**Hand-over after the customer visit: bridge coordinate measuring machine**

The customer machines gearbox housings and wants to check them beside the line instead of queuing for the central lab. Other job shops asked for the same size, so plan for 250 machines a year.

- Measuring range: 700 mm across, 1000 mm front to back, 600 mm high.
- Parts weigh up to 730 kg. One 800 mm wide and 600 mm high must pass under the bridge with the stylus out.
- Each axis runs at 250 mm/s and accelerates at 1 m/s² or better.
- Length error within 2.5 µm + L/300 (L in mm), tested to ISO 10360-2, in a room that drifts between 18 and 26 °C.
- A bought scanning head carries up to 500 g of styli with M5 threads. At least three stylus sets must change unattended.
- Their fixtures bolt to M12 threads at 200 mm pitch.
- The bay is 1.8 m wide and 2.1 m deep, under a 3.1 m ceiling. The floor takes a machine of 1800 kg, without the part.
- Shop air is 6 to 10 bar through a 1/4 NPT plug-in nipple. They can spare 250 litres a minute.
- Our control cabinet stands alongside and supplies 48 V and 24 V through one cable.
- The probe must not drop when power or air fails, even both together.
- Works cost: under 45,000 euros without cabinet and probe head.

We are a mid-sized machine builder with our own machining, sheet-metal, welding and assembly shops. Suppliers nearby do forging, plastics, castings, extrusions, grinding, stone and technical ceramics, printing, circuit boards and surface treatment.

## Design

**What moves, and on what**

The error limit sets the layout. Over the 700 mm axis I may be wrong by 2.5 + 700/300 = 4.8 µm, in a room that drifts by 8 K.

Either the table moves or the bridge does. A moving table 1346 long with 1000 of travel sweeps 2346 mm, and the bay is 2100 deep. It would also accelerate stone and part, some 1660 kg. A moving bridge with carriage and ram comes to about 127 kg by my estimate, so the bridge moves and the part stands still.

The table is granite, 1189 x 1346 x 200, about 928 kg. At 300 thick it would weigh 1392 kg and take the machine from 1550 to about 2010 kg, over the floor's 1800. Its lapped top also serves as guideway for the slim leg. A second granite bar, 152 x 140 x 1626, is bonded and bolted along the right edge. It overhangs the stone by 53 mm so that pads can grip it from below. Bonded M12 inserts, 4 by 6 at 200 pitch, take the fixtures.

For bearings I compare ball rails with air pads. Balls entering and leaving the load give ripple and reversing friction of the order of the error I am allowed. Shop air is there, so I take air: 28 turned aluminium pads of 80, 60, 40 and 30 mm, each on a ball-ended M12 x 1 stud. Opposing pads are sprung by disc springs, so a warm carriage shifts instead of jamming. The fixed face pads of the carriage all bear on the beam's front.

**A beam that doesn't sag under its carriage**

Carriage, tower and ram weigh about 42 kg, or 412 N, on a span of 1075 mm. A box 200 x 100 with 12 mm walls has I = 32.1 million mm⁴. In alumina at 350 GPa it sags FL³/48EI = 1 µm. The same box in aluminium sags 5 µm, which is the whole allowance, and it grows three to four times as much when warm. The beam is therefore ground alumina, and so is the 65 mm square ram. Cost keeps ceramic in the structure to those two pieces.

The driven leg, its foot and the carriage are sand-cast A356. Cutting the leg from solid would start with 167 x 216 x 703 mm, 68 kg of plate, mostly swarf. At 250 a year patterns pay. Drafted walls and a few millimetres of stock on machined faces are what casting asks. The slim leg is a sawn extrusion with a milled plate at each end.

The aluminium chain tray would bend the beam as it warms. It is fast on the driven leg only and slides on the slim leg, with at least 1.5 mm each way.

**One drive, three times**

At 1 m/s² the bridge needs 127 N and the carriage 42 N. A 0.4 N m motor straight on a 20-tooth 5 mm belt drum of 15.9 mm radius gives only 25 N. With 9 to 1 and 88 per cent efficiency it gives 0.4 x 9 x 0.88 / 0.0159 = 200 N, and 300 N at peak. X has a 0.22 N m motor and gets 110 N. One stage of 9 to 1 would need a 180-tooth wheel 172 mm across, so I use two stages of 20 to 60 teeth in a case 78 mm wide. One gear design serves all three axes, which is the cheapest way I see to buy and build 750 a year. The drum moves 100 mm a turn, so 250 mm/s asks 1350 rpm of the motor.

The Y belt pulls at the right-hand side. With the carriage far left, the mass lies about 0.62 m from it, so the peak takes 300 x 0.62 / 0.47 = 400 N off a side pad. Those pads are preloaded to 470 N. That margin is thin, and a warm foot opens and slackens the springs: the preload left at 26 °C must be worked out before release, and the squeeze raised if it is under 400 N.

Each end of X and Y has a switch, then a hydraulic buffer. Stopping the bridge in the 15 mm between them takes v²/2s = 2.1 m/s², or 265 N, within the peak. Its 4 J at full speed fit the 12 J buffer.

**Holding the ram up**

Ram and head weigh about 12 kg. A dead counterweight would add another 12 kg to both X and Y. An air cylinder inside the hollow ram adds no height: a 25 mm bore less a 7.85 mm rod is 442 mm², and at 2.7 bar lifts 119 N. Piston and gland have no seals, so they don't drag on the ram. The rod hangs from a ball nut in a floating seat, so it finds its own line.

For a power failure, a 2.2 N m brake on the Z layshaft holds 2.2 x 3 / 0.0159 = 415 N at the belt, against 123 N with the heaviest stylus and no air.

**Stand, covers and cables**

The stone lies on three rubber mounts, which can't rock. With a full-weight part right over the single left one, that mount carries 5.1 kN of stone, 7.2 kN of part and about 0.6 kN of bridge, under its 14 kN. Two anti-tip bolts stand 4 mm below the stone, toward its left corners.

The stand is welded from sawn tube. Covers are laser-cut and bent, because 250 sets don't pay for press tools. Large covers and the outer tubes don't fit a tumbler, so their edges are brushed by hand to 0.3 mm. The beam's end caps and the console shells are moulded ABS, for their bosses. Those tools are dear at this volume. The housing's nose is vacuum formed.

Cables and hoses run through three chains. The one behind the beam bends at about 38 mm, too tight for a 9 mm trunk at five diameters, so Z's trunk is split into 7.5 and 7 mm cables. Motors, belts, pulleys, bearings, scales, switches and the probe head are bought.

**Putting it together**

The stand is levelled, then stone, rail and Y drive go on. The foot is lowered over the rail, its pads slide in, and a keeper closes it from below. Slim leg and beam follow, then carriage, masts and ram, and the pads are set from outside at their studs. The other belts, the X and Z chains and the hoses come next, then the covers of tower and bridge, then the housing with the Y chain, and the probe head, rack and console last. The reading heads sit on screwed holders and come out with the pads in place.

**Against the brief**

- X range: to be tested. There are 701 mm between switches if these trip 3 mm before the carriage's edge reaches their axes, and an earlier trip would cost the spare millimetre. Y: 1006 mm with the same lead, so to be tested too; above 6 mm at each end, it is missed. The stylus rack, 365 mm high, stands in the last 42 mm of Y, plus half the head's width. It, the reference sphere and the console, which lies in the first 68 mm, come off the table for parts that need that room. Styli then don't change unattended: does the customer need both at once?
- Z range: to be tested. There are 607.5 mm between buffers and 606.5 with the flag's edge on the switches' axes, but a switch trips before the edge gets there. If each trips 3 mm early, 606.5 - 2 x 3 = 600.5 mm are left; with both switches 3 mm further in, it would be 594.5. That lead has to be measured on a batch of switches: above 3.25 mm at each end, the range is missed.
- Part: 730 kg met over the mounts, at 12.9 of 14 kN, but missed near the left corners. Centred 250 mm from the left and front edges, it takes 3.8 kN off the right rear mount, which bears 2.6 kN of stone and rail, so the stone can tip onto a bolt. A wider layout of mounts has to be worked out. The opening is about 915 mm wide and 712 mm high under the raised head: met.
- Speed: met at 1350 rpm, as the motors' watts and torques give 2390 rpm or more. Close to the legs X slows down and misses 250 mm/s; the customer has yet to be asked about that. Acceleration: met, 1.5 m/s² on Y at rated force, and more on X and Z.
- Accuracy over 18 to 26 °C: to be tested to ISO 10360-2 after error mapping. At 26 °C a 700 mm steel gauge has grown 0.0115 x 700 x 6 = 48 µm, the glass-ceramic scales hardly at all. The controller must correct this by a sensor on the part, which isn't in the model yet.
- Styli: four sets, one in the head and three in the rack's four ports, M5, met. The ram drive is sized with 500 g.
- M12 threads at 200 mm: met.
- Space: 1.58 x 1.85 x 2.80 m in 1.8 x 2.1 x 3.1 m, met. Mass: 1550 of 1800 kg, met.
- Air: 1/4 NPT inlet met. Pressure: 5 bar from at least 6, met. I estimate 185 litres a minute for the pads, without the air cylinder's small leak; to be tested.
- Cabinet: one connector at the right side, 48 and 24 V, met.
- No drop: met, by the brake when power fails, with or without air, and by the motor's 200 N when only the air fails. The brake works through two belts, the second short one and the long Z belt. If either breaks, only the air cylinder is left, and shutting off the air drops the ram. Holding it with a broken belt is missed: a spring-loaded clamp, held open by air, must hold the ram directly against those 123 N; its room and its grip on the ceramic have to be worked out.
- Cost: not costed, so the 45,000 euros aren't shown; quotes, moulds and shop hours must be added up before release. The common belt gear, the cast leg and the little ceramic serve it.

Finger traps stay between the tower and the legs: with an X buffer fully in, the tower clears the leg by only 3 mm. Close to the legs, the controller therefore limits X's speed and push to what the risk assessment allows on a finger or a whole hand; that assessment has yet to set both figures.

The driven leg's slot is 220 mm wide, and with the rear Y buffer fully in it ends 25 mm behind the leg. The 170 mm leg so has the 25 mm that a finger needs (ISO 13854) all round. A slot 180 mm wide and 21 mm shorter would leave 5 mm at the sides and 4 mm at the end. The 236 mm pleats cover the slot in front of the leg and behind it. Beside the leg, a finger can reach the shelves that the pleats slide on, 49 mm down, and these pass the leg at 4 mm. That gap doesn't close as the leg moves, but the risk assessment must cover it too.

The ram's clamp, the temperature sensor on the part and the wider layout of mounts are not in the model that follows; they must be added, and X's limits close to the legs set, before release.

design.py (build123d, millimetres) builds the pieces and their assembly, and ends with product, the parts list, where each made piece names the folder of its shop programs. Its other words: bodies: what moves as one, the first standing still; joins: how the copies of a body hold; joints: a tree, each at 0 in the pose drawn; stops: copies that meet at the end of a range; couples: gears, screws, belts and cables; cables: drawn only; order: each copy with the way it comes from, and how far; show: about six seconds of the product at work; slings: cloth or cord fast to two bodies; carries: the load of its use; yearly: how many are made in a year; spec: the ratings, loads, sizes and flows of such a product; drives: what moves each axis; tools: tool points with their payload. Part 1 of 5:

FILE: design.py
"""Moving-bridge coordinate measuring machine on air bearings, 700 x 1000 x 600 mm."""

import math
from functools import cache

from build123d import *


# ---------------------------------------------------------------- table; heights count from its top
TABLE_H, TABLE_W, TABLE_L, TABLE_T = 850, 1189, 1346, 200
INSERT_X, INSERT_Y, INSERT_PITCH, INSERT_COLUMNS, INSERT_ROWS = 256, 144.8, 200, 4, 6  # M12 clamping grid
INSERT_D, INSERT_L, INSERT_SUNK, INSERT_THREAD, GLUE = 20, 55, 0.5, 24, 0.1
INSERT_GROOVES, INSERT_GROOVE = (33, 40, 47), (3, 1)  # the resin keys into these; width and depth
RAIL_W, RAIL_L = 152, 1626
RAIL_H, RAIL_X = 140, (1090, 1090 + RAIL_W)  # the rail overhangs the stone for the preload pads
RAIL_Y = ((TABLE_L - RAIL_L) / 2, (TABLE_L + RAIL_L) / 2)

# ---------------------------------------------------------------- stand; heights count from the floor
BASE_X, BASE_Y, BASE_Z = (-10, 1185), (-10, TABLE_L + 10), (20, 638)
POST_W, TUBE, TUBE_WALL, TUBE_R = 140, 80, 5, 10
SUPPORT_X, SUPPORT_SPAN = (244, 1032), 397
SILL_Z, END_RAIL_Z, SIDE_RAIL_Z = (106, 544), (110, BASE_Z[1] - POST_W / 2), (106, BASE_Z[1] - TUBE / 2)
END_RAIL_L, SIDE_RAIL_L = BASE_X[1] - BASE_X[0] - 2 * POST_W, BASE_Y[1] - BASE_Y[0] - 2 * TUBE
END_HOLES, SIDE_HOLES = (-350, 0, 350), (-500, 0, 500)
SEAT, SEAT_T, DAMPER_D, DAMPER_H, DAMPER_PLATE = (60, 120), 16, 125, 50, 5
ANTI_TIP_GAP = 4  # under the empty stone, which sinks on its dampers when it is loaded
FLOOR_PLATE_D, FLOOR_PLATE_T, FLOOR_RECESS = 150, 20, 3
PANEL_T, PANEL_GAP, PANEL_Z = 2, 2, (25, 610)
APRON_T, APRON_GAP, APRON_OUT, APRON_TOP, APRON_NOSE, APRON_R = 2, 8, 155, -6, -30, 14
APRON_HEM, APRON_SCREW_Z = (PANEL_Z[1] + PANEL_GAP, BASE_Z[1] - 2), BASE_Z[1] - 17  # the band that lies on the stand

# ---------------------------------------------------------------- guideway housing
HOUSING_X, HOUSING_Y, HOUSING_Z = (1015, 1430), (-200, TABLE_L + 203), (-TABLE_T, 265)
SHOULDER_X, SHOULDER_Z, SHOULDER_R = 1318, 100, 500
COVER_T, BEND_R, EDGE_R, SHOULDER_ARC = 1.5, 2, 8, 18
BULKHEAD_T, BULKHEAD_FLANGE, GROMMET_HOLE, SOCKET_D = 4, 45, 25, 16
SLOT_W, SLOT_Y = 220, (-95, 1481)  # 25 all round the leg, for a finger
PAN_X, PAN_Z, PAN_T, PAN_PAST = (1190, 1410), -250, 2, 27
NOSE_TOP_Y, NOSE_BROW, NOSE_CHIN, NOSE_BOTTOM_Y = -212, (-222, 185), (-277, -25), -256  # the front's outline from the side
NOSE_WALL, NOSE_DRAFT = 3, 3
BEZEL_T, BEZEL_R, BEZEL_H, BEZEL_CROWN, BEZEL_X = 10, 6, 150, 18, (1024, 1378, 1414)  # left edge, top right, bottom right
WINDOW_X, WINDOW_W, WINDOW_H, WINDOW_RIM = 1203, 268, 98, 10
SWITCH_X, SWITCH_HOLE = (-96, -38, 18, 86), 22.3  # standard hole for 22 mm controls
CARRIER_T, CARRIER_W, CARRIER_Z = 3, 290, (16, 136)
BELLOWS_W, BELLOWS_Z, BELLOWS_FOLDS = 236, (216, 252), (38, 19)  # a fold closes to 3 and opens to 60
STANDOFF_L, ROOF_STANDOFF_L, GUARD_W, GUARD_H = 55, 35, 171, 36

# ---------------------------------------------------------------- air bearings
# At 5 bar and 10 um the 80, 60, 40 and 30 pads carry 1340, 760, 335 and 190 N. The hoses leave them 4.1 to 4.8 bar; at their loads they fly 10 to 21 um high, and take 185 l of air a minute in all.
FILM = 0.008  # the least, at the drives' peak force
PAD_T = {80: 20, 60: 16, 40: 11, 30: 11}  # thickness by diameter
PAD_GAP, STUD_WALL = 4, 22  # from a pad's back to its carrier, and to the face that the locknut bears on
RECESS_D, RECESS, CONE_D, JET_D, JETS = 16.2, 1.5, 8, 0.4, 3
FEED, FEED_Z = {80: 5, 60: 3, 40: 3, 30: 3}, {5: 5, 3: 3.5}  # the thread of a pad's air bores by its diameter, and their height by their thread
GROOVE, GROOVE_AT = 0.12, 0.7  # the depth of the ring groove, and its share of the pad's diameter
BALL_D, STUD_L, STUD_D, STUD_PITCH, STUD_KEY, STUD_SOCKET = 10, 28, 12, 1, 5, (4, 7)
SPRING_OD, SPRING_ID, SPRINGS = 16, 8.2, {"B": (0.6, 1.05), "A": (0.9, 1.25)}  # DIN 2093 B 16 and A 16: thickness and height
PRELOADS = {240: ("B", 0.17), 330: ("B", 0.25), 360: ("B", 0.28), 470: ("A", 0.12), 680: ("A", 0.17)}  # newtons: the spring, and its squeeze as set at the stud
MANIFOLD, MANIFOLD_PORTS = (110, 24, 14), (-35, -21, -7, 7, 21, 35)
MAIN_HOSE, TRUNK_HOSE, PAD_HOSE = 8, 6, 4  # from the air unit, from manifold to manifold, and to the pads
BARB_SIZES = {MAIN_HOSE: (6.4, 4.8), TRUNK_HOSE: (4.6, 3.4), PAD_HOSE: (3, 1.8)}  # outside and bore
TRUNK_PORTS = ({2: MAIN_HOSE, 5: TRUNK_HOSE}, {0: TRUNK_HOSE, 11: TRUNK_HOSE}, {6: TRUNK_HOSE})  # on the Y, X and Z manifolds
PLUGGED_PORTS = ((6,), (5,), ())  # the others feed the pads' hoses

# ---------------------------------------------------------------- bridge; y counts from the beam's middle
BRIDGE_Y = 945  # where the bridge stands
BEAM_D, BEAM_H, BEAM_Z, BEAM_X, BEAM_WALL = 100, 200, 885, (10, 1155), 12
SLIM_X, SLIM_W, SLIM_FRONT, SLIM_BOTTOM = 50, 95, -100, 6
LEG_X, LEG_W, LEG_FRONT, BRIDGE_REAR = 1175, 170, -140, 155
LEG_COVER_BOTTOM, LEG_COVER_TAB, SEAM = 200, 55, 0.5
BEAM_SEATS, BEAM_BOLTS, BEAM_DOWEL_Y, BEAM_CLAMP = (SLIM_X, 1125), (18, 19), 36, (58, 59, 6)
CAP_H, CAP_WALL, CAP_R = 210, 3, 4
CAP_DRAFT = 0.5  # the caps taper to leave their moulds
TRAY_DROP, TRAY_Y, TRAY_T, TRAY_TONGUE = 23, (96, BRIDGE_REAR - COVER_T), 2, 24
# The chain tray is fast on the driven leg and slides on the slim leg, so that it doesn't bend the beam when it warms.
TRAY_SCREW_Y, TRAY_END, TRAY_SHOE, TRAY_SLOT, TRAY_FLOAT = 112, 9, (46, 10), 8, 1.5  # the sliding tongue's width and corner, its slots' width and room each way
SLIDE_THREAD, SLIDE_SHOULDER, SLIDE_HEAD, SLIDE_NICK = (5, 7), (7, 2.5), (11, 2.7), (1.2, 1.3)  # DIN 923 M5 x 2.5: each across and high
DRAFT, CORE_DRAFT, STOCK, CAST_R = 1, 1.5, 2.5, 5  # sand castings
FOOT_MID, FOOT_L, FOOT_SPAN, FOOT_WALL, FOOT_SKIRT, FOOT_ARCH, FOOT_SEAT = -95, 554, 235, 26, 25, (175, 125), (46, 83)
FOOT_TOP, FOOT_WEB = RAIL_H + PAD_T[80] + STUD_WALL, RAIL_H + PAD_T[80] + PAD_GAP
FOOT_X = (RAIL_X[0] - PAD_T[60] - PAD_GAP, RAIL_X[1] + PAD_T[60] + PAD_GAP)  # between its walls
KEEPER_Z = (-PAD_T[40] - STUD_WALL, -PAD_T[40] - PAD_GAP)
KEEPER_X, TOP_PAD_X, UNDER_PAD_X, SIDE_PAD_Z, PORT_D = (1196, 1286), 1170, 1217, 70, 12
LEG_CORE, LEG_BLOCK, LEG_RIB, LEG_BAYS, LEG_LUG = (150, 190), 33, 8, 4, (45, 128)
CHANNEL, CHANNEL_WALL, CHANNEL_BOSS, CHANNEL_MOUTH, HOSE_HOLE_Y = (60, 120), 7, 14, 60, 88  # the slim leg's section
LEG_PLATE_Z, PLATE_T = PAD_T[80] + PAD_GAP, STUD_WALL - PAD_GAP
END_PLATE_T = 10

# ---------------------------------------------------------------- carriage; x counts from the ram, z from the beam's underside
CARRIAGE_X, X_ENDS = 638, (234, 953.5)  # where the ram stands, and where it meets its buffers
CARRIAGE_HALF, CARRIAGE_WALL, EAR_HALF = 124, 19, 95
CARRIAGE_FACE = BEAM_D / 2 + PAD_T[60] + STUD_WALL
CARRIAGE_TOP, CARRIAGE_WEB = BEAM_H + PAD_T[60] + STUD_WALL, BEAM_H + PAD_T[60] + PAD_GAP
X_PAD_SPAN, X_FACE_PADS = 95, ((-85, 35), (85, 35), (0, 165))
KEY_WAY, KEY_WAY_Z, CREST_Z, KEEPER_BAR = 32, (20, 312), 340, (40, 120)  # the notches that open the ram's rear studs to key and spanner
RAM_W, RAM_END = 65, -127  # the ram's end as it stands
RAM_L, RAM_WALL = 1020, 10
GUIDE_W, GUIDE_H, GUIDE_Z, GUIDE_EAR, PAD_OFFSET = RAM_W + 2 * (PAD_T[40] + STUD_WALL), 50, (-8, 330), (90, 14), 10
RAM_PRELOAD = 240  # of each of its sprung pads
TWIN_PITCH, MIDDLE_STUD_Z = 32, 10  # a guide's front has holes for two pads side by side, and for one in the middle
RAM_Y = -CARRIAGE_FACE - GUIDE_W / 2
TOWER_W, TOWER_Z, TOWER_FRONT = 254, (-40, 1065), (-245, -220)
TOWER_NOTCH, TOWER_KNEE, TOWER_REAR_TOP, TOWER_R = (-60, 222), 740, 81, 3000
TOWER_REAR = CARRIAGE_FACE + STANDOFF_L + COVER_T
MAST, HEAD_T, FLOOR_T = (25, 40), 20, 2
MAST_X, MAST_Y = TOWER_W / 2 - COVER_T - MAST[0] / 2, -CARRIAGE_FACE - MAST[1] / 2
HEAD_TOP = TOWER_Z[1] - COVER_T - ROOF_STANDOFF_L
MAST_Z = (TOWER_Z[0] + 2 * FLOOR_T, HEAD_TOP - HEAD_T)
HEAD_EDGE = -110

# ---------------------------------------------------------------- ram and probe; z counts from the ram's end
RAM_CAP_T, FLAG_T = 16, 6
CYLINDER_D, CYLINDER_BORE, CYLINDER_L, ROD_D, ROD_BORE, ROD_L = 28, 25, 670, 8, 4, 700  # counterbalance
GLAND_THREAD, GLAND_Z, PISTON_Z, NUT_BALL_D, NUT_Z, ROD_THREAD, ROD_PORT, ROD_PORT_Z = 16, (-14, -4, 14), (-6, 6, 14), 20, (-8, 20), 10, 3, 14
PROBE_W, ADAPTER_T, PROBE_NECK, PROBE_H, SPIGOT_D, SPIGOT_L = 84, 24, 4, 96, 40, 16
GLAND_BORE, ROD_PLAY = 7.9, 0.05  # reamed; the rod is ground from drawn tube to run in it
PISTON_PLAY, NUT_PORT_Z, THRUST, BALL_SEAT, HANGER_D = 0.015, 13, (12, 23, 7.5), (24, 6), 28
MAGNET_D, MAGNET_T, MAGNET_GAP = 24, 6, 0.05
SEAT_BALL_D, SEAT_BALL_R, VEE_L, PLATE_GAP = 5, 28, 9, 0.3  # the stylus plate seats by three hard balls in the head's three carbide vees
PIN_D, PIN_L, PIN_OUT, PIN_R, PIN_ANGLE, PORT_MAGNET = 3, 6, 2.5, 30, 150, (6, 3)  # a pin in the head and one in each port clock it
PLATE_D, PLATE_RIM, PLATE_H, EXTENSION_D, TIP_L, RUBY_D = 69, 6, 20, 11, 54, 8  # M5 stylus system

# ---------------------------------------------------------------- drives
HTD3 = dict(pitch=3, width=9, land=0.38, back=0.8, tooth=1.15, hub=7.5, flange=1.2, face=10.3)
HTD5 = dict(pitch=5, width=15, land=0.57, back=1.17, tooth=2.06, hub=8, flange=1.5, face=17)
PINION_TEETH, WHEEL_TEETH, DRUM_TEETH, CENTRES = 20, 60, 20, 48.8  # two stages of 3 to 1, on belts 225 long
CASE, CASE_WALL, CASE_SIDE = (160, 78, 66), 10, 5
SHAFT_D, SHAFT_FLAT, SHAFT_PAST, CLIP_D, CLIP_T, CLIP_PLAY = 10, 0.5, 5, 8, 1, 0.2  # DIN 6799 clips
BEARING_D, BEARING_W, BEARING_FLANGE = 22, 6, 1.5  # F6900
ECCENTRIC, ECCENTRIC_D, ECCENTRIC_FLANGE, ECCENTRIC_PCD, ECCENTRIC_SWING = 0.5, 28, (41, 3), 35, 55  # turning it tensions the second belt
KEY, KEY_L, KEY_SUNK, KEY_AT, CASE_WINDOW = 3, 16, 1.8, 10, 132  # DIN 6885 A
MOTOR_FLANGE, MOTOR_FLANGE_T, MOTOR_HOLES, MOTOR_HOLE_D, MOTOR_PILOT, MOTOR_SLIDE, WASHER_T = 62, 8, 50, 5.5, 30, 0.7, 0.8  # it slides to tension the first belt
MOTORS = ((57, 88, 100), (52, 80, 60), (57, 88, 100))  # diameter, length and watts for Y, X and Z
BRAKE_D, BRAKE_L, BRAKE_PCD = 56, 33, 48
IDLER_W, IDLER_PLATE, AXLE_D = 20, ((-17, 34), 68), 20
BELT_OUT, IDLER_OUT, IDLER_T, IDLER_SLOTS, ANGLE_OUT = 16, 65, 10, (21, 24), 27
ANGLE, ANGLE_T, JAW_L, JAW_W, JAW_T = 45, 5, 40, 30, 10
SOLE_T, SOLE_HALF = 8, 96  # the plate under the Z gear
BELT_BACK = DRUM_TEETH * HTD5["pitch"] / (2 * math.pi) + HTD5["back"]
Y_BELT_Z, Y_PULLEYS, SHELF_T = -100, (45, 1220), 6
X_BELT_Z, X_CLAMP_AT, Y_CLAMP_AT = 1016, 50, FOOT_MID - 45
BOARD, BOARD_T, BOARD_X, BOARD_UP, BOARD_INSET = (86, 70), 1.6, 35, 12, 5
PLUGS = {"trunk": (0, -26), "power": (-30, -10), "motor": (-34, 8), "brake": (-18, 14), "encoder": (-23, 27), "scale 1": (-3, 27), "scale 2": (19, 27),
         "limit 1": (20, 14), "limit 2": (33, 14)}  # the sockets on an axis board
CONSOLE_PLUGS = {"cord": (28, -27), "left stick": (-42, -6), "right stick": (42, -6), "stop": (32, 27), "knob": (-32, 27), "keypad": (0, 27)}
# Y and X end in hydraulic buffers. A switch looks at the slide's side, and trips so far ahead of the buffer that the drive stops it from full speed: 15 and 9 mm.
BUFFERS = (dict(d=14, pitch=1.5, length=58, stroke=15, ahead=15, joules=12), dict(d=10, pitch=1, length=43, stroke=6.5, ahead=9, joules=3))
BUFFER_NOSE, RAM_BUFFER, RAM_BUFFER_L, RAM_AHEAD = 3, (15, 4, 6), 15, 3.5  # the ram's are of rubber: diameter, thread and stud
SWITCH, RAM_SWITCH, SWITCH_GAP, SWITCH_EARLY, SWITCH_OUT, SENSE_GAP = (12, 35), (8, 50), 4, 3, 8, 1  # thread and length; it trips before the edge reaches its axis
# Each scale floats in a dovetail track and is fixed at one end only, so that it keeps its length when its carrier warms.
SCALE_W, SCALE_T, SCALE_LEAN, SCALE_PAST, TRACK, TRACK_FLOOR, TRACK_PLAY, DATUM_L = 12, 3, 20, 22, (15, 2.5), 0.5, 0.05, 10
READER, Y_SCALE_X, X_SCALE_Y, Z_SCALE_Y, Y_READER_Y, X_READER, Z_READER_Z = (30, 20, 16), 1229, 41, 21, -285, 108, 140
HOLDER_T, HOLDER_REACH, HOLDER_ROOM = 8, 37, 3
SHIM_T = 1  # part of the reading head's height; peeled to set its gap
Y_CHAIN = dict(width=50, height=25, pitch=30, at=1325, fixed=440, loop=873, rise=215, tow=-290)
X_CHAIN = dict(width=40, height=18, pitch=20, at=127, fixed=590, loop=406, rise=95)
Z_CHAIN = dict(width=22, height=15, pitch=20, fixed=680, loop=590, rise=72)

# ---------------------------------------------------------------- rack, console and what lies on the machine
FOOT_PLATE, FOOT_SLOT = ((-32, 130), 60), (88, 112)
PROFILE, RACK_POSTS, RACK_Y, RACK_TOP, RACK_X, RACK_FOOT_T = 45, (438, 718), 1235, 365, (232, 862), 12
PROFILE_BORE, PROFILE_CAP, PROFILE_PEG = 6.8, 4, 8
PORT, PORT_X, PORT_PITCH, PORT_Y, PORT_Z, PORT_LEDGE = (140, 137, 32), 346, 146, 1110, 326, 5
SPHERE_D, SPHERE_POST, SPHERE_BASE_D = 30, 150, 30
CONSOLE_AT, CONSOLE_W, CONSOLE_D, CONSOLE_H, CONSOLE_SPLIT, CONSOLE_WALL = (545, 70), 320, 220, (40, 62), 16, 3
KEYPAD, STICKS, CONSOLE_STOP, SPEED_KNOB = (190, 135), ((-128, -5), (128, -5)), (112, 68), (-125, 62)
CONSOLE_BOARD, CONSOLE_BOARD_Z = (100, 70), 11
RUBBER_FOOT, FOOT_SUNK, CONSOLE_FEET_AT = (10, 3), 0.8, (125, (-60, 85))
STAND, STAND_X, STAND_Y = (90, 46, 50), (1107, 1257), -127
FIXTURES, FIXTURE = ((442, 848), (442, 448), (820, 840), (844, 518)), (62, 185)

# ---------------------------------------------------------------- standard sizes
PLAY, TIGHT, DOWEL_TIGHT, LEAD_IN = 0.02, 0.01, 0.025, 0.5  # of a slip fit, a bearing's seat and a dowel's, and the chamfer of a seat
EDGE_BREAK = 0.3  # large pieces of sheet and tube are brushed to this radius, for the hand and so that the powder covers their edges
DOWEL_SEAT, DOWEL_STRAY = 11, 1  # the depth that takes a dowel's free end, and its room each way along a slot
PITCH = {3: 0.5, 4: 0.7, 5: 0.8, 6: 1, 8: 1.25, 10: 1.5, 12: 1.75, 16: 2}
CLEARANCE = {3: 3.4, 4: 4.5, 5: 5.5, 6: 6.6, 8: 9, 10: 11, 12: 13.5}
COUNTERBORE = {3: 6.5, 4: 8.5, 5: 9.5, 6: 11, 8: 14.5, 10: 17.5, 12: 20}
CAP_HEAD = {3: (5.5, 2.5), 4: (7, 3), 5: (8.5, 4), 6: (10, 5), 8: (13, 6), 10: (16, 8), 12: (18, 10)}  # ISO 4762: head, key
LOW, HIGH = (Align.CENTER, Align.CENTER, Align.MIN), (Align.CENTER, Align.CENTER, Align.MAX)
UP, DOWN, RIGHT, LEFT, BACK, FRONT = (0, 0, 1), (0, 0, -1), (1, 0, 0), (-1, 0, 0), (0, 1, 0), (0, -1, 0)
BOTH = (-1, 1)


def slope(degrees):
    return math.tan(math.radians(degrees))


def middle(pair):
    return sum(pair) / 2


def span(pair):
    return pair[1] - pair[0]


def facing(point, way=UP, across=None):
    """A place whose z axis points that way."""
    return Plane(point, x_dir=across, z_dir=way).location


def within(frames, places):
    return [frame * place for frame in frames for place in places]


def block(x, y, z, mode=Mode.ADD):
    """A box between three pairs of limits."""
    with Locations((middle(x), middle(y), middle(z))):
        Box(abs(span(x)), abs(span(y)), abs(span(z)), mode=mode)


def post(d, z, mode=Mode.ADD):
    """A round bar on the z axis between two heights."""
    with Locations((0, 0, middle(z))):
        Cylinder(d / 2, abs(span(z)), mode=mode)


def boss(d, tip, root):
    """A moulded boss on the z axis, d across at its tip."""
    with Locations(facing((0, 0, tip), UP if root > tip else DOWN)):
        Cone(d / 2, d / 2 + abs(root - tip) * slope(DRAFT), abs(root - tip), align=LOW)


def holes(places, d, depth, start=0):
    """Holes that run down each place's z axis, from start below it."""
    with Locations(*places):
        post(d, (-start - depth, -start), Mode.SUBTRACT)


def blind_threads(places, d, depth, start=0):
    """Tapped holes, with the core drilled on for the tap's lead."""
    holes(places, d, depth, start)
    holes(places, round(d - PITCH[d], 1), depth + 2 * PITCH[d], start)


def cones(places, d, mode=Mode.SUBTRACT):
    """90 degree countersinks, d across at each place."""
    with Locations(*places):
        Cone(0, d / 2, d / 2, align=HIGH, mode=mode)


def thread(place, d, start, end, pitch=None, male=False):
    """A thread between two heights on a place's z axis."""
    ends = [[round(v, 3) for v in (place * Pos(0, 0, z)).position] for z in (start, end)]
    return {"male": male, "d": d, "pitch": pitch or PITCH[d], "from": ends[0], "to": ends[1]}


def beside(points, t):
    """The line that runs t to the left of another."""
    line = [Vector(p) for p in points]
    lefts = [Vector(UP).cross(b - a).normalized() for a, b in zip(line, line[1:])]
    return [p + (a + b) * (t / (1 + a.dot(b))) for p, a, b in zip(line, lefts[:1] + lefts, lefts + lefts[-1:])]


def strip(points, t, radius=BEND_R):
    """The section of bent sheet, t thick to the left of a line; radius is the inside one, or one for each bend."""
    line, other = [Vector(p) for p in points], beside(points, t)
    ways = [b - a for a, b in zip(line, line[1:])]
    radii = radius if isinstance(radius, tuple) else (radius,) * (len(line) - 2)
    outside = [a.cross(b).Z > 0 for a, b in zip(ways, ways[1:])]
    with BuildSketch() as section:
        with BuildLine():
            FilletPolyline(*line, radius=[r + t * out for r, out in zip(radii, outside)])
            FilletPolyline(*other, radius=[r + t * (not out) for r, out in zip(radii, outside)])
            Line(line[0], other[0])
            Line(line[-1], other[-1])
        make_face()
    return section.sketch


def outline(points, radius=0):
    """A closed figure; radius rounds every corner, or is a list with one for each."""
    radii = radius if isinstance(radius, (list, tuple)) else [radius] * len(points)
    with BuildSketch() as figure:
        Polygon(*points, align=None)
        for point, r in zip(points, radii):
            if r:
                fillet(figure.vertices().sort_by_distance(point)[0], r)
    return figure.sketch


def along_x(section, x, mode=Mode.ADD):
    """Extrudes a section drawn in y and z between two values of x."""
    extrude(Plane.YZ.offset(x[0]) * section, amount=span(x), dir=RIGHT, mode=mode)


def along_y(section, y, mode=Mode.ADD):
    """Extrudes a section drawn in x and z between two values of y."""
    extrude(Plane.XZ.offset(-y[0]) * section, amount=span(y), dir=BACK, mode=mode)


def along_z(section, z, mode=Mode.ADD):
    """Extrudes a plan between two heights."""
    extrude(Plane.XY.offset(z[0]) * section, amount=span(z), dir=UP, mode=mode)


def spin(points, mode=Mode.ADD):
    """Revolves a half section, given as radius and height, about z."""
    revolve(Plane.XZ * outline(points), axis=Axis.Z, mode=mode)


def flange(a, b, out, way, t, length, radius=BEND_R):
    """A flange bent square off a sheet: a to b is its outer corner, out leads off the sheet, and it is bent toward way."""
    a, b = Vector(a), Vector(b)
    section = strip([(-radius - t - 1, 0), (0, 0), (0, length)], t, radius)
    extrude(Plane(a, x_dir=out, z_dir=Vector(out).cross(Vector(way))) * section, amount=(b - a).length, dir=(b - a).normalized())


def creased(solid, edge):
    at = edge @ 0.5
    normals = [face.normal_at(at) for face in solid.faces() if any(edge.is_same(other) for other in face.edges())]
    return normals[0].get_angle(normals[-1]) > 2


def break_edges(sheet, t, radius, but=lambda at: False):
    """Rounds the cut edges on both faces of sheet t thick, but for those that are picked out; with radius 0 they stay as they come from the laser."""
    if radius:
        fillet([edge for edge in sheet.edges() if abs(edge.length - t) > 0.1 and creased(sheet, edge) and not but(edge @ 0.5)], radius)


def oblong(x, y, radius=0):
    """A rectangle between two pairs of limits."""
    return outline([(x[0], y[0]), (x[1], y[0]), (x[1], y[1]), (x[0], y[1])], radius)


def either(half):
    return -half, half


def ring(outer, inner):
    with BuildSketch() as figure:
        Circle(outer / 2)
        Circle(inner / 2, mode=Mode.SUBTRACT)
    return figure.sketch


def hexagon(flats, z, mode=Mode.ADD):
    with BuildSketch() as figure:
        RegularPolygon(flats / 2, 6, major_radius=False)
    along_z(figure.sketch, z, mode)


def slot(a, b, width):
    with BuildSketch() as figure:
        SlotCenterPoint((Vector(a) + Vector(b)) / 2, b, width)
    return figure.sketch


def dowel_seats(places, d, play=0):
    """A round hole and a slot for two dowels that are fast in another piece: the hole locates, the slot only clocks, and their distance needn't match."""
    first, second = (Plane(place) for place in places)
    in_line = facing(second.origin, second.z_dir, second.origin - first.origin)
    holes(places[:1], d + play, DOWEL_SEAT)
    extrude(in_line * slot((-DOWEL_STRAY, 0), (DOWEL_STRAY, 0), d + PLAY), amount=-DOWEL_SEAT, mode=Mode.SUBTRACT)


def stub(d, pitch, start, end):
    """The half section of a male thread from its tip at start to a shoulder at end, with a lead-in and a relief."""
    way, root = math.copysign(1, end - start), d / 2 - 0.75 * pitch
    relief = end - way * max(1.5, 1.5 * pitch + 0.5)
    return [(0, start), (root, start), (d / 2, start + way * 0.75 * pitch), (d / 2, relief), (root, relief), (root, end)]


class Screws:
    """Like screws: places point toward the heads, grip is what they clamp, and frames are where the pattern stands."""

    def __init__(self, standard, grip, places, *frames):
        self.standard, self.grip, self.places, self.frames = standard, grip, places, frames or (Pos(),)
        self.d, self.length = (float(v) for v in standard.split()[1].lstrip("M").split("x"))
        self.depth = self.length - grip + math.ceil(1.5 * PITCH.get(self.d, 1))

    def clearance(self, sunk=0):
        holes(self.places, CLEARANCE[round(self.d)], self.grip + 1, -0.5)
        if sunk:
            holes(self.places, COUNTERBORE[round(self.d)], sunk, -sunk)
        if self.standard.startswith("ISO10642"):
            cones(self.places, 2.24 * self.d)

    def tapped(self, through=0):
        if through:
            holes(self.places, self.d, through + 1, self.grip - 0.5)
        else:
            blind_threads(self.places, self.d, self.depth, self.grip)

    def through(self, sheet):
        """Clearance in the sheet that the nuts bear on."""
        holes(self.places, CLEARANCE[round(self.d)], sheet + 1, self.grip - 0.5)

    def nuts(self, sheet):
        return [place * Pos(0, 0, -self.grip - sheet) * OVER for place in self.everywhere()]

    def threads(self, depth=0):
        """The threads that these screws take in a bought part."""
        return [thread(place, self.d, -self.grip, -self.grip - (depth or self.depth)) for place in self.places]

    def inserts(self):
        holes(self.places, self.d, self.depth, self.grip)

    def part(self, keep):
        return Screws(self.standard, self.grip, [place for place in self.places if keep(place.position)])

    def moved(self, place):
        return Screws(self.standard, self.grip, [place * p for p in self.places])

    def seen_from(self, place):
        return self.moved(place.inverse())

    def everywhere(self):
        return [frame * place for frame in self.frames for place in self.places]

    def copies(self):
        return [place * make_screw(self.standard) for place in self.everywhere()]


# ================================================================ places
FLOOR = Pos()
TABLE = Pos(0, 0, TABLE_H)
BRIDGE = TABLE * Pos(0, BRIDGE_Y, 0)
CARRIAGE = BRIDGE * Pos(CARRIAGE_X, 0, BEAM_Z)
RAM = CARRIAGE * Pos(0, RAM_Y, RAM_END)
HALF_TURN, OVER = Rot(0, 0, 180), Rot(0, 180, 0)

# Stand: the stone lies on three points; two more only keep it from tipping, and their feet are wound down to the floor once it is level.
BASE = Pos(middle(BASE_X), middle(BASE_Y), 0)
LOADED = [(SUPPORT_X[0], TABLE_L / 2)] + [(SUPPORT_X[1], TABLE_L / 2 + s * SUPPORT_SPAN) for s in BOTH]
SPARE = [(SUPPORT_X[0], TABLE_L / 2 + s * SUPPORT_SPAN) for s in BOTH]
SEAT_Z = (SILL_Z[0] - TUBE / 2 - SEAT_T, SILL_Z[1] + TUBE / 2)
DAMPER_Z = SEAT_Z[1] + SEAT_T
POSTS = [BASE * Pos(sx * (END_RAIL_L + POST_W) / 2, sy * (SIDE_RAIL_L + TUBE) / 2, BASE_Z[0]) for sx in BOTH for sy in BOTH]
ENDS = [BASE * turn * Pos(0, -span(BASE_Y) / 2, 0) for turn in (FLOOR, HALF_TURN)]
SIDES = [BASE * turn * Pos(-span(BASE_X) / 2, 0, 0) for turn in (FLOOR, HALF_TURN)]
END_RAILS = [end * Pos(0, TUBE / 2, z) for end in ENDS for z in END_RAIL_Z]
SIDE_RAILS = [side * Pos(TUBE / 2, 0, z) for side in SIDES for z in SIDE_RAIL_Z]
SILLS = [Pos(x, TABLE_L / 2, z) * turn for x in SUPPORT_X for z, turn in zip(SILL_Z, (OVER, FLOOR))]
COLUMNS = [Pos(x, y, SILL_Z[0] + TUBE / 2) for x, y in LOADED + SPARE]
SEATS = [Pos(x, y, SEAT_Z[1]) for x, y in LOADED + SPARE] + [Pos(x, y, SEAT_Z[0]) for x, y in LOADED + SPARE]
FLOOR_PLATES = [Pos(x, y, 0) for x, y in LOADED + SPARE]
DAMPERS = [Pos(x, y, DAMPER_Z) for x, y in LOADED]
LEVELLERS = [facing((x, y, FLOOR_PLATE_T - FLOOR_RECESS + 10), DOWN) for x, y in LOADED + SPARE]
ANTI_TIPS = [Pos(x, y, TABLE_H - TABLE_T - ANTI_TIP_GAP - 10) for x, y in SPARE]
LEVEL_NUTS = [facing((x, y, SEAT_Z[0]), DOWN) for x, y in LOADED + SPARE] + [Pos(x, y, DAMPER_Z) for x, y in SPARE]
INSERTS = [Pos(INSERT_X + i * INSERT_PITCH, INSERT_Y + k * INSERT_PITCH, -INSERT_SUNK) for i in range(INSERT_COLUMNS) for k in range(INSERT_ROWS)]

# Housing
BULKHEAD_Y = (RAIL_Y[0] - BULKHEAD_T, RAIL_Y[1] + BULKHEAD_T)  # their outer faces
FLANGE_Y = (BULKHEAD_Y[0] - 30, BULKHEAD_Y[1] + 30)
SHOULDER = (Vector(HOUSING_X[1], SHOULDER_Z), Vector(SHOULDER_X, HOUSING_Z[1]))
SHOULDER_TIP = (SHOULDER[0] + SHOULDER[1]) / 2 + (SHOULDER[1] - SHOULDER[0]).cross(Vector(UP)) * (slope(SHOULDER_ARC / 2) / 2)
HOUSING = [(HOUSING_X[1], HOUSING_Z[0]), SHOULDER[0], SHOULDER_TIP, SHOULDER[1], (HOUSING_X[0], HOUSING_Z[1]), (HOUSING_X[0], HOUSING_Z[0])]
FACET = (Vector(0, *NOSE_BROW) - Vector(0, *NOSE_CHIN)).normalized()
FASCIA = facing((WINDOW_X, middle((NOSE_BROW[0], NOSE_CHIN[0])), middle((NOSE_BROW[1], NOSE_CHIN[1]))), (0, -FACET.Z, FACET.Y), RIGHT)
SWITCHES = [FASCIA * Pos(x, 0, -NOSE_WALL) for x in SWITCH_X]
GUIDE_PLACES = [Pos(LEG_X, TABLE_L / 2, BELLOWS_Z[0]) * turn * Pos(LEG_W / 2 + 4, 0, 0) for turn in (FLOOR, HALF_TURN)]
LEG_Y = middle((LEG_FRONT, BRIDGE_REAR))
COLLAR_Y = LEG_CORE[1] / 2 + 15.5  # from the leg's middle to each collar; the cables pass between the two, and the pleats slide in under the leg's cover
LEG_HALVES = [Pos(LEG_X, LEG_Y, 0) * turn for turn in (FLOOR, HALF_TURN)]
Y_REACH, X_REACH = (BUFFER_NOSE + buffer["stroke"] for buffer in BUFFERS)  # from a buffer's seat to its tip
Y_TRIP, X_TRIP = (reach + buffer["ahead"] - SWITCH_EARLY for reach, buffer in zip((Y_REACH, X_REACH), BUFFERS))  # and to the switch's axis
Y_BUFFERS = [facing((1160, y, FOOT_TOP - 7), way) for y, way in zip(RAIL_Y, (BACK, FRONT))]
SWITCH_BRACKETS = [facing((FOOT_X[1] + FOOT_WALL + SWITCH_GAP + SWITCH_OUT, y, FOOT_TOP - 14), way, RIGHT) for y, way in zip(RAIL_Y, (UP, DOWN))]
Y_SWITCH = facing((-SWITCH_OUT, Y_TRIP, 0), LEFT)
GUARDS = [Pos(TABLE_W - 1 - GUARD_W / 2, TABLE_L / 2, HOUSING_Z[0]) * turn * Pos(0, -RAIL_L / 2, 0) for turn in (FLOOR, HALF_TURN)]
GROMMETS = [facing((1380, middle(pair), -160), FRONT) for pair in zip(RAIL_Y, BULKHEAD_Y)]
AIR_UNIT = facing((1245, BULKHEAD_Y[1], 215), BACK, LEFT)
AIR_INLET = AIR_UNIT * facing((0, 40, 26), BACK)  # 1/4 NPT plug-in nipple
AIR_KNOBS = ((-42, 0), (0, 0))
CONNECTOR = facing((PAN_X[1], TABLE_L / 2, PAN_Z + 26), RIGHT, BACK)
CONSOLE_SOCKET = facing((1250, -100, PAN_Z), DOWN)
BELLOWS_Y = ((RAIL_Y[0], BRIDGE_Y + LEG_Y - COLLAR_Y - COVER_T), (BRIDGE_Y + LEG_Y + COLLAR_Y + COVER_T, RAIL_Y[1]))
STONE_SENSOR = facing((TABLE_W, 1000, -160), RIGHT, BACK)

# Bridge
SLIM_Y = middle((SLIM_FRONT, BRIDGE_REAR))
SLIM_HALVES = [Pos(SLIM_X, SLIM_Y, 0) * turn for turn in (FLOOR, HALF_TURN)]
LEG_PLATES = [Pos(SLIM_X, 0, LEG_PLATE_Z + PLATE_T) * OVER, Pos(SLIM_X, 0, BEAM_Z - PLATE_T)]
SLIM_LEG_Z = (LEG_PLATE_Z + PLATE_T, BEAM_Z - PLATE_T)
STATIONS = [FOOT_MID + s * FOOT_SPAN for s in BOTH]
LEG_DOWELS = [Pos(LEG_X, LEG_Y + s * 70, FOOT_TOP) for s in BOTH]
FOOT_PORTS = [Pos(RAIL_X[0] + 14, y, FOOT_TOP) for y in STATIONS]  # for the top pads' hoses
BEAM_DOWELS = [Pos(BEAM_SEATS[1], s * BEAM_DOWEL_Y, BEAM_Z) for s in BOTH]
STOP_Z, STOP_WEB = 182, CARRIAGE_FACE - BEAM_D / 2 + SWITCH_GAP + SWITCH_OUT
CARRIAGE_END = CARRIAGE_HALF - (CARRIAGE_TOP + STOCK - STOP_Z - 3) * slope(DRAFT)
STOP_BRACKETS = [Pos(x + s * (CARRIAGE_END + X_REACH), BEAM_D / 2, BEAM_Z + STOP_Z) * turn for x, s, turn in zip(X_ENDS, BOTH, (FLOOR, OVER))]
STOP_BUFFER, STOP_SWITCH = facing((0, 29, 0), RIGHT), facing((X_TRIP, STOP_WEB - SWITCH_OUT, 0), FRONT)

# Carriage and ram
GUIDES = [Pos(0, RAM_Y, z) * turn for z, turn in zip(GUIDE_Z, (FLOOR, OVER))]
GUIDE_DOWELS = [facing((s * 45, GUIDE_W / 2, 8), BACK) for s in BOTH]
MASTS = [Pos(s * MAST_X, MAST_Y, 0) for s in BOTH]
MAST_DOWELS = [facing((0, MAST[1] / 2, z), BACK) for z in (30, 170)]
RAM_CAP = Pos(0, 0, RAM_L)
Z_BUFFERS = [RAM_CAP * facing((56, 26, z), way) for z, way in ((0, DOWN), (RAM_CAP_T, UP))]
Z_RANGE = (GUIDE_Z[1] + GUIDE_H / 2 + RAM_BUFFER_L - RAM_END - RAM_L, MAST_Z[1] - RAM_BUFFER_L - RAM_CAP_T - RAM_END - RAM_L)
Z_SWITCHES = [facing((0, -MAST[1] / 2 - 0.5, RAM_END + RAM_L + z), FRONT) for z in (Z_RANGE[0] + RAM_AHEAD - SWITCH_EARLY, Z_RANGE[1] + FLAG_T - RAM_AHEAD + SWITCH_EARLY)]
Y_RANGE = (RAIL_Y[0] + Y_REACH - (BRIDGE_Y + FOOT_MID - FOOT_L / 2), RAIL_Y[1] - Y_REACH - (BRIDGE_Y + FOOT_MID + FOOT_L / 2))
X_RANGE = tuple(x - CARRIAGE_X for x in X_ENDS)
REGULATOR = facing((0, MAST[1] / 2, 450), BACK, UP)
BALL_NUT = Pos(0, RAM_Y, HEAD_TOP + 4.5)  # the centre of its ball
NUT_PORT = facing((-NUT_BALL_D / 2 + 1, 0, NUT_PORT_Z), LEFT)
HANGER = Pos(0, RAM_Y, HEAD_TOP - BALL_SEAT[1] - THRUST[2])
PISTON = BALL_NUT * Pos(0, 0, -ROD_L)
ROD_Z = (PISTON_Z[2] - ROD_THREAD - ROD_L, NUT_Z[0] + ROD_THREAD)
PROBE = Pos(0, 0, -ADAPTER_T)
PROBE_CLAMP = facing((0, -SPIGOT_D / 2, -ADAPTER_T + SPIGOT_L / 2), FRONT)
PROBE_CABLE_HOLE = (-17, -17)
VEES = [Rot(0, 0, 90 + 120 * k) for k in range(3)]
SEAT_BALLS = [vee * Pos(SEAT_BALL_R, 0, 0) for vee in VEES]
PIN = Rot(0, 0, PIN_ANGLE) * Pos(PIN_R, 0, 0)


class Pad:
    """An air pad: its place lies on the guideway, z pointing away from it and x toward the hose. With a preload it is sprung, without it is fixed."""

    def __init__(self, d, point, way, hose, preload=0):
        self.d, self.preload, self.place = d, preload, facing(point, way, hose)
        self.series, self.squeeze = PRELOADS.get(preload, (None, 0))

    def moved(self, frame):
        return Pad(self.d, *(getattr(Plane(frame * self.place), name) for name in ("origin", "z_dir", "x_dir")), self.preload)

    def at(self, z):
        return self.place * Pos(0, 0, z)

    def body(self):
        return self.at(FILM)

    def spring(self):
        return self.at(FILM + PAD_T[self.d] - RECESS)

    def stud(self):
        if self.preload:
            return self.spring() * Pos(0, 0, SPRINGS[self.series][1] - self.squeeze + math.sqrt(BALL_D**2 - SPRING_ID**2) / 2)
        return self.spring() * Pos(0, 0, BALL_D / math.sqrt(2) - CONE_D / 2)

    def nut(self):
        return self.at(PAD_T[self.d] + STUD_WALL)

    def nipple(self):
        return self.body() * feeds(self.d)[0]

    def plugs(self):
        return [self.body() * feed * Pos(0, 0, -0.5) for feed in feeds(self.d)[1:]]


def feeds(d):
    """The mouths of a pad's radial bores."""
    return [Rot(0, 0, 360 * k / JETS) * facing((d / 2, 0, FEED_Z[FEED[d]]), RIGHT) for k in range(JETS)]


INWARD = (BACK, FRONT)
# At the drive's peak the bridge's yaw takes 400 N off a side pad, and its pitch about as much off a top pad; the preloads keep both loaded.
FOOT_PADS = [pad for y, hose in zip(STATIONS, INWARD) for pad in (
    Pad(80, (TOP_PAD_X, y, RAIL_H), UP, LEFT), Pad(60, (RAIL_X[0], y, SIDE_PAD_Z), LEFT, hose), Pad(60, (RAIL_X[1], y, SIDE_PAD_Z), RIGHT, hose, 470))]
FOOT_KEEPER_PADS = [Pad(40, (UNDER_PAD_X, y, 0), DOWN, hose, 330) for y, hose in zip(STATIONS, INWARD)]
SLIM_PAD = Pad(80, (SLIM_X, 0, 0), UP, BACK)
# The three fixed face pads all lie on the beam's front, so that warmth shifts the carriage and doesn't tilt it. The upper rear pad's spring also holds the ram's overhang.
CARRIAGE_PADS = [Pad(60, (s * X_PAD_SPAN, 0, BEAM_H), UP, FRONT) for s in BOTH] + [
    Pad(60, (x, s * BEAM_D / 2, z), (0, s, 0), (-x, 0, 0) if x else DOWN, preload)
    for s, preloads in zip(BOTH, ((0, 0, 0), (360, 360, 680))) for (x, z), preload in zip(X_FACE_PADS, preloads)]
CARRIAGE_KEEPER_PADS = [Pad(40, (s * X_PAD_SPAN, 0, 0), DOWN, (-s, 0, 0), 240) for s in BOTH]
TWIN_PADS = [Pad(30, (s * TWIN_PITCH / 2, -RAM_W / 2, 0), FRONT, UP) for s in BOTH]
MIDDLE_PAD = Pad(40, (0, -RAM_W / 2, MIDDLE_STUD_Z), FRONT, UP)


def guide_pads(front, right=0, left=0):
    """Front, right, rear and left. The rear pad is sprung, and the side pads leave a strip free for the scale."""
    return [*front, Pad(40, (RAM_W / 2, -PAD_OFFSET, 0), RIGHT, UP, right),
            Pad(40, (0, RAM_W / 2, 0), BACK, UP, RAM_PRELOAD), Pad(40, (-RAM_W / 2, -PAD_OFFSET, 0), LEFT, UP, left)]


GUIDE_STUDS = guide_pads([*TWIN_PADS, MIDDLE_PAD])  # both guides are drilled alike
Y_PADS = [pad.moved(BRIDGE) for pad in FOOT_PADS + FOOT_KEEPER_PADS + [SLIM_PAD]]
X_PADS = [pad.moved(CARRIAGE) for pad in CARRIAGE_PADS + CARRIAGE_KEEPER_PADS]
# Five pads of the ram are fixed, three on its front and two on its left, so that warmth and air pressure neither tilt nor turn it.
# The lower guide's twin pads stop its twist. The upper guide is turned over, so its own left lies on the ram's right.
GUIDE_PADS = (guide_pads(TWIN_PADS, right=RAM_PRELOAD), guide_pads([MIDDLE_PAD], left=RAM_PRELOAD))
Z_PADS = [pad.moved(CARRIAGE * guide) for guide, pads in zip(GUIDES, GUIDE_PADS) for pad in pads]
PADS = Y_PADS + X_PADS + Z_PADS

# Belt gears: the origin lies on the output side's face, z along the shafts, x toward the output, and -y is the side it stands on.
Y_BELT_X, X_BELT_Y, Z_BELT_Y = TABLE_W + IDLER_OUT, BEAM_D / 2 + IDLER_OUT, HEAD_EDGE + IDLER_OUT
Y_GEAR = facing((Y_BELT_X + BELT_OUT, Y_PULLEYS[1] + CENTRES, Y_BELT_Z), LEFT, FRONT)
X_GEAR = facing((BEAM_X[1] + END_PLATE_T + CASE[1] / 2, X_BELT_Y - BELT_OUT, X_BELT_Z - CENTRES), BACK, UP)
Z_GEAR = facing((0, Z_BELT_Y + BELT_OUT, CARRIAGE_TOP + SOLE_T + CASE[1] / 2), FRONT, RIGHT)
Y_IDLER = facing((TABLE_W, Y_PULLEYS[0], Y_BELT_Z), RIGHT, BACK)
X_IDLER = facing((SLIM_X, BEAM_D / 2, X_BELT_Z), BACK, RIGHT)
Z_IDLER = facing((CENTRES, HEAD_EDGE, HEAD_TOP - HEAD_T / 2 + IDLER_SLOTS[0]), BACK, DOWN)
# Belt clamps: the origin lies on the belt's back, x along the belt, and -y points to the slide.
Y_CLAMP = facing((Y_BELT_X, Y_CLAMP_AT, Y_BELT_Z + BELT_BACK), UP, FRONT)
X_CLAMP = facing((X_CLAMP_AT, X_BELT_Y, X_BELT_Z - BEAM_Z + BELT_BACK), UP, RIGHT)
Z_CLAMP = facing((CENTRES - BELT_BACK, Z_BELT_Y - RAM_Y, RAM_L + RAM_CAP_T / 2), LEFT, UP)
GEARS = [TABLE * Y_GEAR, BRIDGE * X_GEAR, CARRIAGE * Z_GEAR]
IDLERS = [TABLE * Y_IDLER, BRIDGE * X_IDLER, CARRIAGE * Z_IDLER]
CLAMPS = [BRIDGE * Y_CLAMP, CARRIAGE * X_CLAMP, RAM * Z_CLAMP]
MOTOR = Pos(-CENTRES, 0, -CASE[2])
LAYSHAFT, OUTPUT = Pos(0, 0, 0), Pos(CENTRES, 0, 0)
FIRST_STAGE, SECOND_STAGE = Pos(0, 0, CASE_WALL + 1 - CASE[2]), Pos(0, 0, -CASE_WALL - 1) * OVER
DRUM = OUTPUT * Pos(0, 0, BELT_OUT + HTD5["hub"] + HTD5["flange"] + HTD5["face"] / 2) * OVER
PINIONS = [Pos(-CENTRES, 0, 0) * FIRST_STAGE, SECOND_STAGE]
WHEELS = [FIRST_STAGE, OUTPUT * SECOND_STAGE]
SHORT_BELTS = [place * turn * Pos(0, 0, HTD3["hub"] + HTD3["flange"] + HTD3["face"] / 2) for place, turn in zip(PINIONS, (FLOOR, HALF_TURN))]
CASE_FACES = (FLOOR, Pos(0, 0, -CASE[2]) * OVER)
ECCENTRICS = [OUTPUT * face * Pos(0, ECCENTRIC, 0) for face in CASE_FACES]
ECCENTRIC_SEAT = Pos(0, -ECCENTRIC, ECCENTRIC_FLANGE[1])
BEARINGS = [LAYSHAFT * face for face in CASE_FACES] + [eccentric * ECCENTRIC_SEAT for eccentric in ECCENTRICS]
CLIPS = [bearing * Pos(0, 0, BEARING_FLANGE + CLIP_PLAY) for bearing in BEARINGS]
# The pulleys of the output shaft are keyed, and their set screws bear on the keys; the others' bear on flats.
KEYED = [WHEELS[1], DRUM]
KEYS = [place * facing((0, SHAFT_D / 2 - KEY_SUNK, KEY_AT), BACK, UP) for place in KEYED]
HUB_SCREWS = [place * facing((0, SHAFT_D / 2 + (KEY - KEY_SUNK if k > 2 else -SHAFT_FLAT) + 5, 4), BACK) for k, place in enumerate(PINIONS + WHEELS + [DRUM])]
IDLER_CLIP = Pos(0, 0, IDLER_OUT + IDLER_W / 2 + 0.1)
AXIS_BOARD = Pos(BOARD_X, 0, -CASE[2] - BOARD_UP) * OVER
BOARD_HOLES = [(sx * (BOARD[0] / 2 - BOARD_INSET), sy * (BOARD[1] / 2 - BOARD_INSET)) for sx in BOTH for sy in BOTH]
BELT_ENDS = [((gear * OUTPUT * Pos(0, 0, BELT_OUT)).position, (idler * Pos(0, 0, IDLER_OUT)).position) for gear, idler in zip(GEARS, IDLERS)]
LONG_BELTS = [facing(a, Plane(gear).z_dir, (b - a).normalized()) for (a, b), gear in zip(BELT_ENDS, GEARS)]

# Reading heads and manifolds: the origin lies on the face that they are screwed to.
READER_OFF = TRACK_FLOOR + SCALE_T + SENSE_GAP + READER[2]  # from the guideway
Y_READER = facing((Y_SCALE_X, Y_READER_Y, RAIL_H + READER_OFF), DOWN, BACK)
X_READER_AT = facing((X_READER, X_SCALE_Y, BEAM_H + READER_OFF), DOWN, LEFT)
Z_READER = facing((-RAM_W / 2 - READER_OFF, RAM_Y + Z_SCALE_Y, Z_READER_Z), RIGHT, UP)
READERS = [BRIDGE * Y_READER, CARRIAGE * X_READER_AT, CARRIAGE * Z_READER]
HOLDER_DROPS = (FOOT_TOP - Y_READER.position.Z, CARRIAGE_TOP - X_READER_AT.position.Z)  # under the machined faces that the holders are screwed to

SCALE_ENDS = [(at + ends[0] - past - SCALE_PAST, at + ends[1] + past + SCALE_PAST) for at, ends, past in (
    (BRIDGE_Y + Y_READER_Y, Y_RANGE, BUFFERS[0]["stroke"]), (X_READER, X_ENDS, BUFFERS[1]["stroke"]), (Z_READER_Z - RAM_END, (-Z_RANGE[1], -Z_RANGE[0]), 0))]
SCALES = [TABLE * facing((Y_SCALE_X, SCALE_ENDS[0][0], RAIL_H), UP, BACK), BRIDGE * Pos(SCALE_ENDS[1][0], X_SCALE_Y, BEAM_Z + BEAM_H),
          RAM * facing((-RAM_W / 2, Z_SCALE_Y, SCALE_ENDS[2][0]), LEFT, UP)]
Y_MANIFOLD = facing((middle(RAIL_X), -200, FOOT_TOP), UP, BACK)
X_MANIFOLD = facing((0, CARRIAGE_FACE, 55), BACK, RIGHT)
Z_MANIFOLD = facing((0, -CARRIAGE_FACE, 232), FRONT, RIGHT)
MANIFOLDS = [BRIDGE * Y_MANIFOLD, CARRIAGE * X_MANIFOLD, CARRIAGE * Z_MANIFOLD]
X_CHAIN_TOP = TRAY_T + X_CHAIN["rise"]  # over the beam's underside
Y_LOOP = facing((Y_CHAIN["at"], Y_CHAIN["loop"], KEEPER_Z[0] - Y_CHAIN["rise"] / 2), UP, BACK)
X_LOOP = facing((X_CHAIN["loop"], X_CHAIN["at"], BEAM_Z + X_CHAIN_TOP - X_CHAIN["rise"] / 2), UP, LEFT)
Y_RUNS = (Y_CHAIN["loop"] - Y_CHAIN["fixed"], Y_CHAIN["loop"] - BRIDGE_Y - Y_CHAIN["tow"])  # the fixed and the moving run
X_RUNS = (X_CHAIN["fixed"] - X_CHAIN["loop"], CARRIAGE_X - X_CHAIN["loop"])
Z_LOOP = facing((-MAST_X, MAST_Y - MAST[1] / 2 - Z_CHAIN["rise"] / 2, Z_CHAIN["loop"]), FRONT, DOWN)
Z_RUNS = (Z_CHAIN["fixed"] - Z_CHAIN["loop"], RAM_END + RAM_L + (RAM_CAP_T + Z_CHAIN["pitch"]) / 2 - Z_CHAIN["loop"])
MAST_FRONT = MAST_Y - MAST[1] / 2 - RAM_Y  # from the ram
WING_Y = (MAST_FRONT - Z_CHAIN["rise"] - 9, MAST_FRONT - Z_CHAIN["rise"])

# Rack, styli and console
RACK_INSERTS = [(INSERT_X + i * INSERT_PITCH, INSERT_Y + (INSERT_ROWS - 1) * INSERT_PITCH) for i in (1, 2)]
RACK_FEET = [facing((x, RACK_Y, 0), UP, (a - x, b - RACK_Y, 0)) for x, (a, b) in zip(RACK_POSTS, RACK_INSERTS)]
RACK_RAIL = Pos(middle(RACK_X), RACK_Y, RACK_TOP - PROFILE / 2)
RAIL_CAPS = [RACK_RAIL * facing((s * span(RACK_X) / 2, 0, 0), (s, 0, 0), UP) for s in BOTH]
PORTS = [Pos(PORT_X + k * PORT_PITCH, PORT_Y, PORT_Z) for k in range(4)]
PORT_PIN, PORT_HOLD = PIN * Pos(0, 0, PORT_LEDGE + PIN_OUT - PIN_L), Pos(0, PIN_R - 0.5, PORT_LEDGE - PORT_MAGNET[1] - GLUE)
STANDS = [Pos(x, STAND_Y, HOUSING_Z[1]) for x in STAND_X]
STAND_HOLES = [Pos(x, y, STAND[2]) for x, y in ((-28, 8), (-6, 10), (10, -10))]
STYLUS_PLATES = [RAM * PROBE * Pos(0, 0, -PROBE_NECK - PROBE_H)] + [TABLE * port * Pos(0, 0, PORT_LEDGE + PLATE_RIM) for port in PORTS[1:]]
STYLI = [(plate * Pos(0, 0, -PLATE_H), length) for plate, length in zip(STYLUS_PLATES, (200, 50, 100, 200))] + [(TABLE * STANDS[1] * hole * OVER, 100) for hole in STAND_HOLES]
TIPS = [place * Pos(0, 0, -length) for place, length in STYLI]
SPHERE_INSERT = 1 * INSERT_ROWS + 4
SPHERE_FOOT = INSERTS[SPHERE_INSERT] * Pos(0, 0, INSERT_SUNK)
CONSOLE = TABLE * Pos(*CONSOLE_AT, RUBBER_FOOT[1] - FOOT_SUNK)
CONSOLE_FEET = [Pos(s * CONSOLE_FEET_AT[0], y, FOOT_SUNK) for s in BOTH for y in CONSOLE_FEET_AT[1]]
DECK = facing((0, 0, middle(CONSOLE_H)), (0, -span(CONSOLE_H), CONSOLE_D), RIGHT)
CORD_HOLE = facing((125, -CONSOLE_D / 2 + 5 + CONSOLE_WALL / 2, 8), FRONT)

# ================================================================ screws
END_PANEL_SCREWS = Screws("ISO7380 M5x10", PANEL_T, [facing((x, -PANEL_T, z), FRONT) for x in END_HOLES for z in END_RAIL_Z], *ENDS)
SIDE_PANEL_SCREWS = Screws("ISO7380 M5x10", PANEL_T, [facing((-PANEL_T, y, z), LEFT) for y in SIDE_HOLES for z in SIDE_RAIL_Z], *SIDES)
APRON_SCREWS = Screws("ISO7380 M5x10", APRON_T, [TABLE.inverse() * end * facing((x, -APRON_T, APRON_SCREW_Z), FRONT) for end in ENDS for x in END_HOLES]
                      + [TABLE.inverse() * SIDES[0] * facing((-APRON_T, y, APRON_SCREW_Z), LEFT) for y in SIDE_HOLES], TABLE)
RAIL_SCREWS = Screws("ISO4762 M12x60", 40, [Pos(RAIL_X[0] + 22, TABLE_L / 2 + y, 40) for y in (-570, -190, 190, 570)], TABLE)
BULKHEAD_SCREWS = Screws("ISO4762 M8x20", BULKHEAD_T, [facing((middle(RAIL_X) + s * 50, y, z), way) for y, way in zip(BULKHEAD_Y, (FRONT, BACK)) for s, z in ((-1, 45), (1, 45), (0, 105))], TABLE)
PAN_SCREWS = Screws("ISO7380 M4x8", PAN_T, [facing((x, y + s * 17, PAN_Z), DOWN) for y, s in zip(BULKHEAD_Y, BOTH) for x in (1230, 1370)], TABLE)
INNER_COVER_SCREWS = Screws("ISO7380 M4x8", COVER_T, [place for y in FLANGE_Y for place in (
    facing((HOUSING_X[0], y, -160), LEFT), facing((HOUSING_X[0], y, 205), LEFT), Pos(1130, y, HOUSING_Z[1]))], TABLE)
OUTER_COVER_SCREWS = Screws("ISO7380 M4x8", COVER_T, [place for y in FLANGE_Y for place in (
    facing((HOUSING_X[1], y, -160), RIGHT), facing((HOUSING_X[1], y, -85), RIGHT), Pos(1285, y, HOUSING_Z[1]))], TABLE)
END_STANDOFFS = [facing((x, BULKHEAD_Y[1], z), BACK) for x, z in ((1050, -160), (1050, 200), (1345, -160), (1345, 120))]
END_COVER_SCREWS = Screws("ISO7380 M4x8", COVER_T, [place * Pos(0, 0, STANDOFF_L + COVER_T) for place in END_STANDOFFS], TABLE)
CARRIER_SCREWS = Screws("ISO7380 M4x8", CARRIER_T, [facing((WINDOW_X + s * 125, BULKHEAD_Y[0] - CARRIER_T, z), FRONT) for s in BOTH for z in (CARRIER_Z[0] - 15, CARRIER_Z[1] + 15)], TABLE)
NOSE_SCREWS = Screws("ISO7380 M3x8", NOSE_WALL, [FASCIA * Pos(sx * (WINDOW_W - WINDOW_RIM) / 2, sy * 28) for sx in BOTH for sy in BOTH], TABLE)
GUARD_SCREWS = Screws("ISO7380 M4x8", COVER_T, [facing((s * 55, COVER_T, GUARD_H - 12), BACK) for s in BOTH], *[TABLE * place for place in GUARDS])
GUIDE_SCREWS = Screws("ISO7380 M4x10", BULKHEAD_T, [facing((x, s * span(BULKHEAD_Y) / 2, -16), (0, s, 0)) for s in BOTH for x in (8, 22)], *[TABLE * place for place in GUIDE_PLACES])
AIR_UNIT_SCREWS = Screws("ISO4762 M4x12", 6, [AIR_UNIT * Pos(s * 68, -15, 6) for s in BOTH], TABLE)
SWITCH_BRACKET_SCREWS = Screws("ISO4762 M5x8", BULKHEAD_T, [facing((x, BULKHEAD_T, 0), BACK) for x in (16, 32)], *[TABLE * place for place in SWITCH_BRACKETS])
CONNECTOR_SCREWS = Screws("ISO4762 M3x10", 4, [CONNECTOR * Pos(sx * 52, sy * 12, 4) for sx in BOTH for sy in BOTH], TABLE)
SHELF_Z = Y_BELT_Z - CASE[1] / 2
SHELF_SCREWS = Screws("ISO4762 M8x20", SHELF_T, [facing((TABLE_W + SHELF_T, Y_GEAR.position.Y + y, SHELF_Z - 42), RIGHT) for y in (-50, 0, 50)], TABLE)

CASE_FEET = [facing((sx * 60, -CASE[1] / 2, z), FRONT) for sx in BOTH for z in (-CASE_WALL / 2, CASE_WALL / 2 - CASE[2])]
Y_GEAR_SCREWS = Screws("ISO4762 M5x16", SHELF_T, [Y_GEAR * foot * Pos(0, 0, SHELF_T) for foot in CASE_FEET], TABLE)
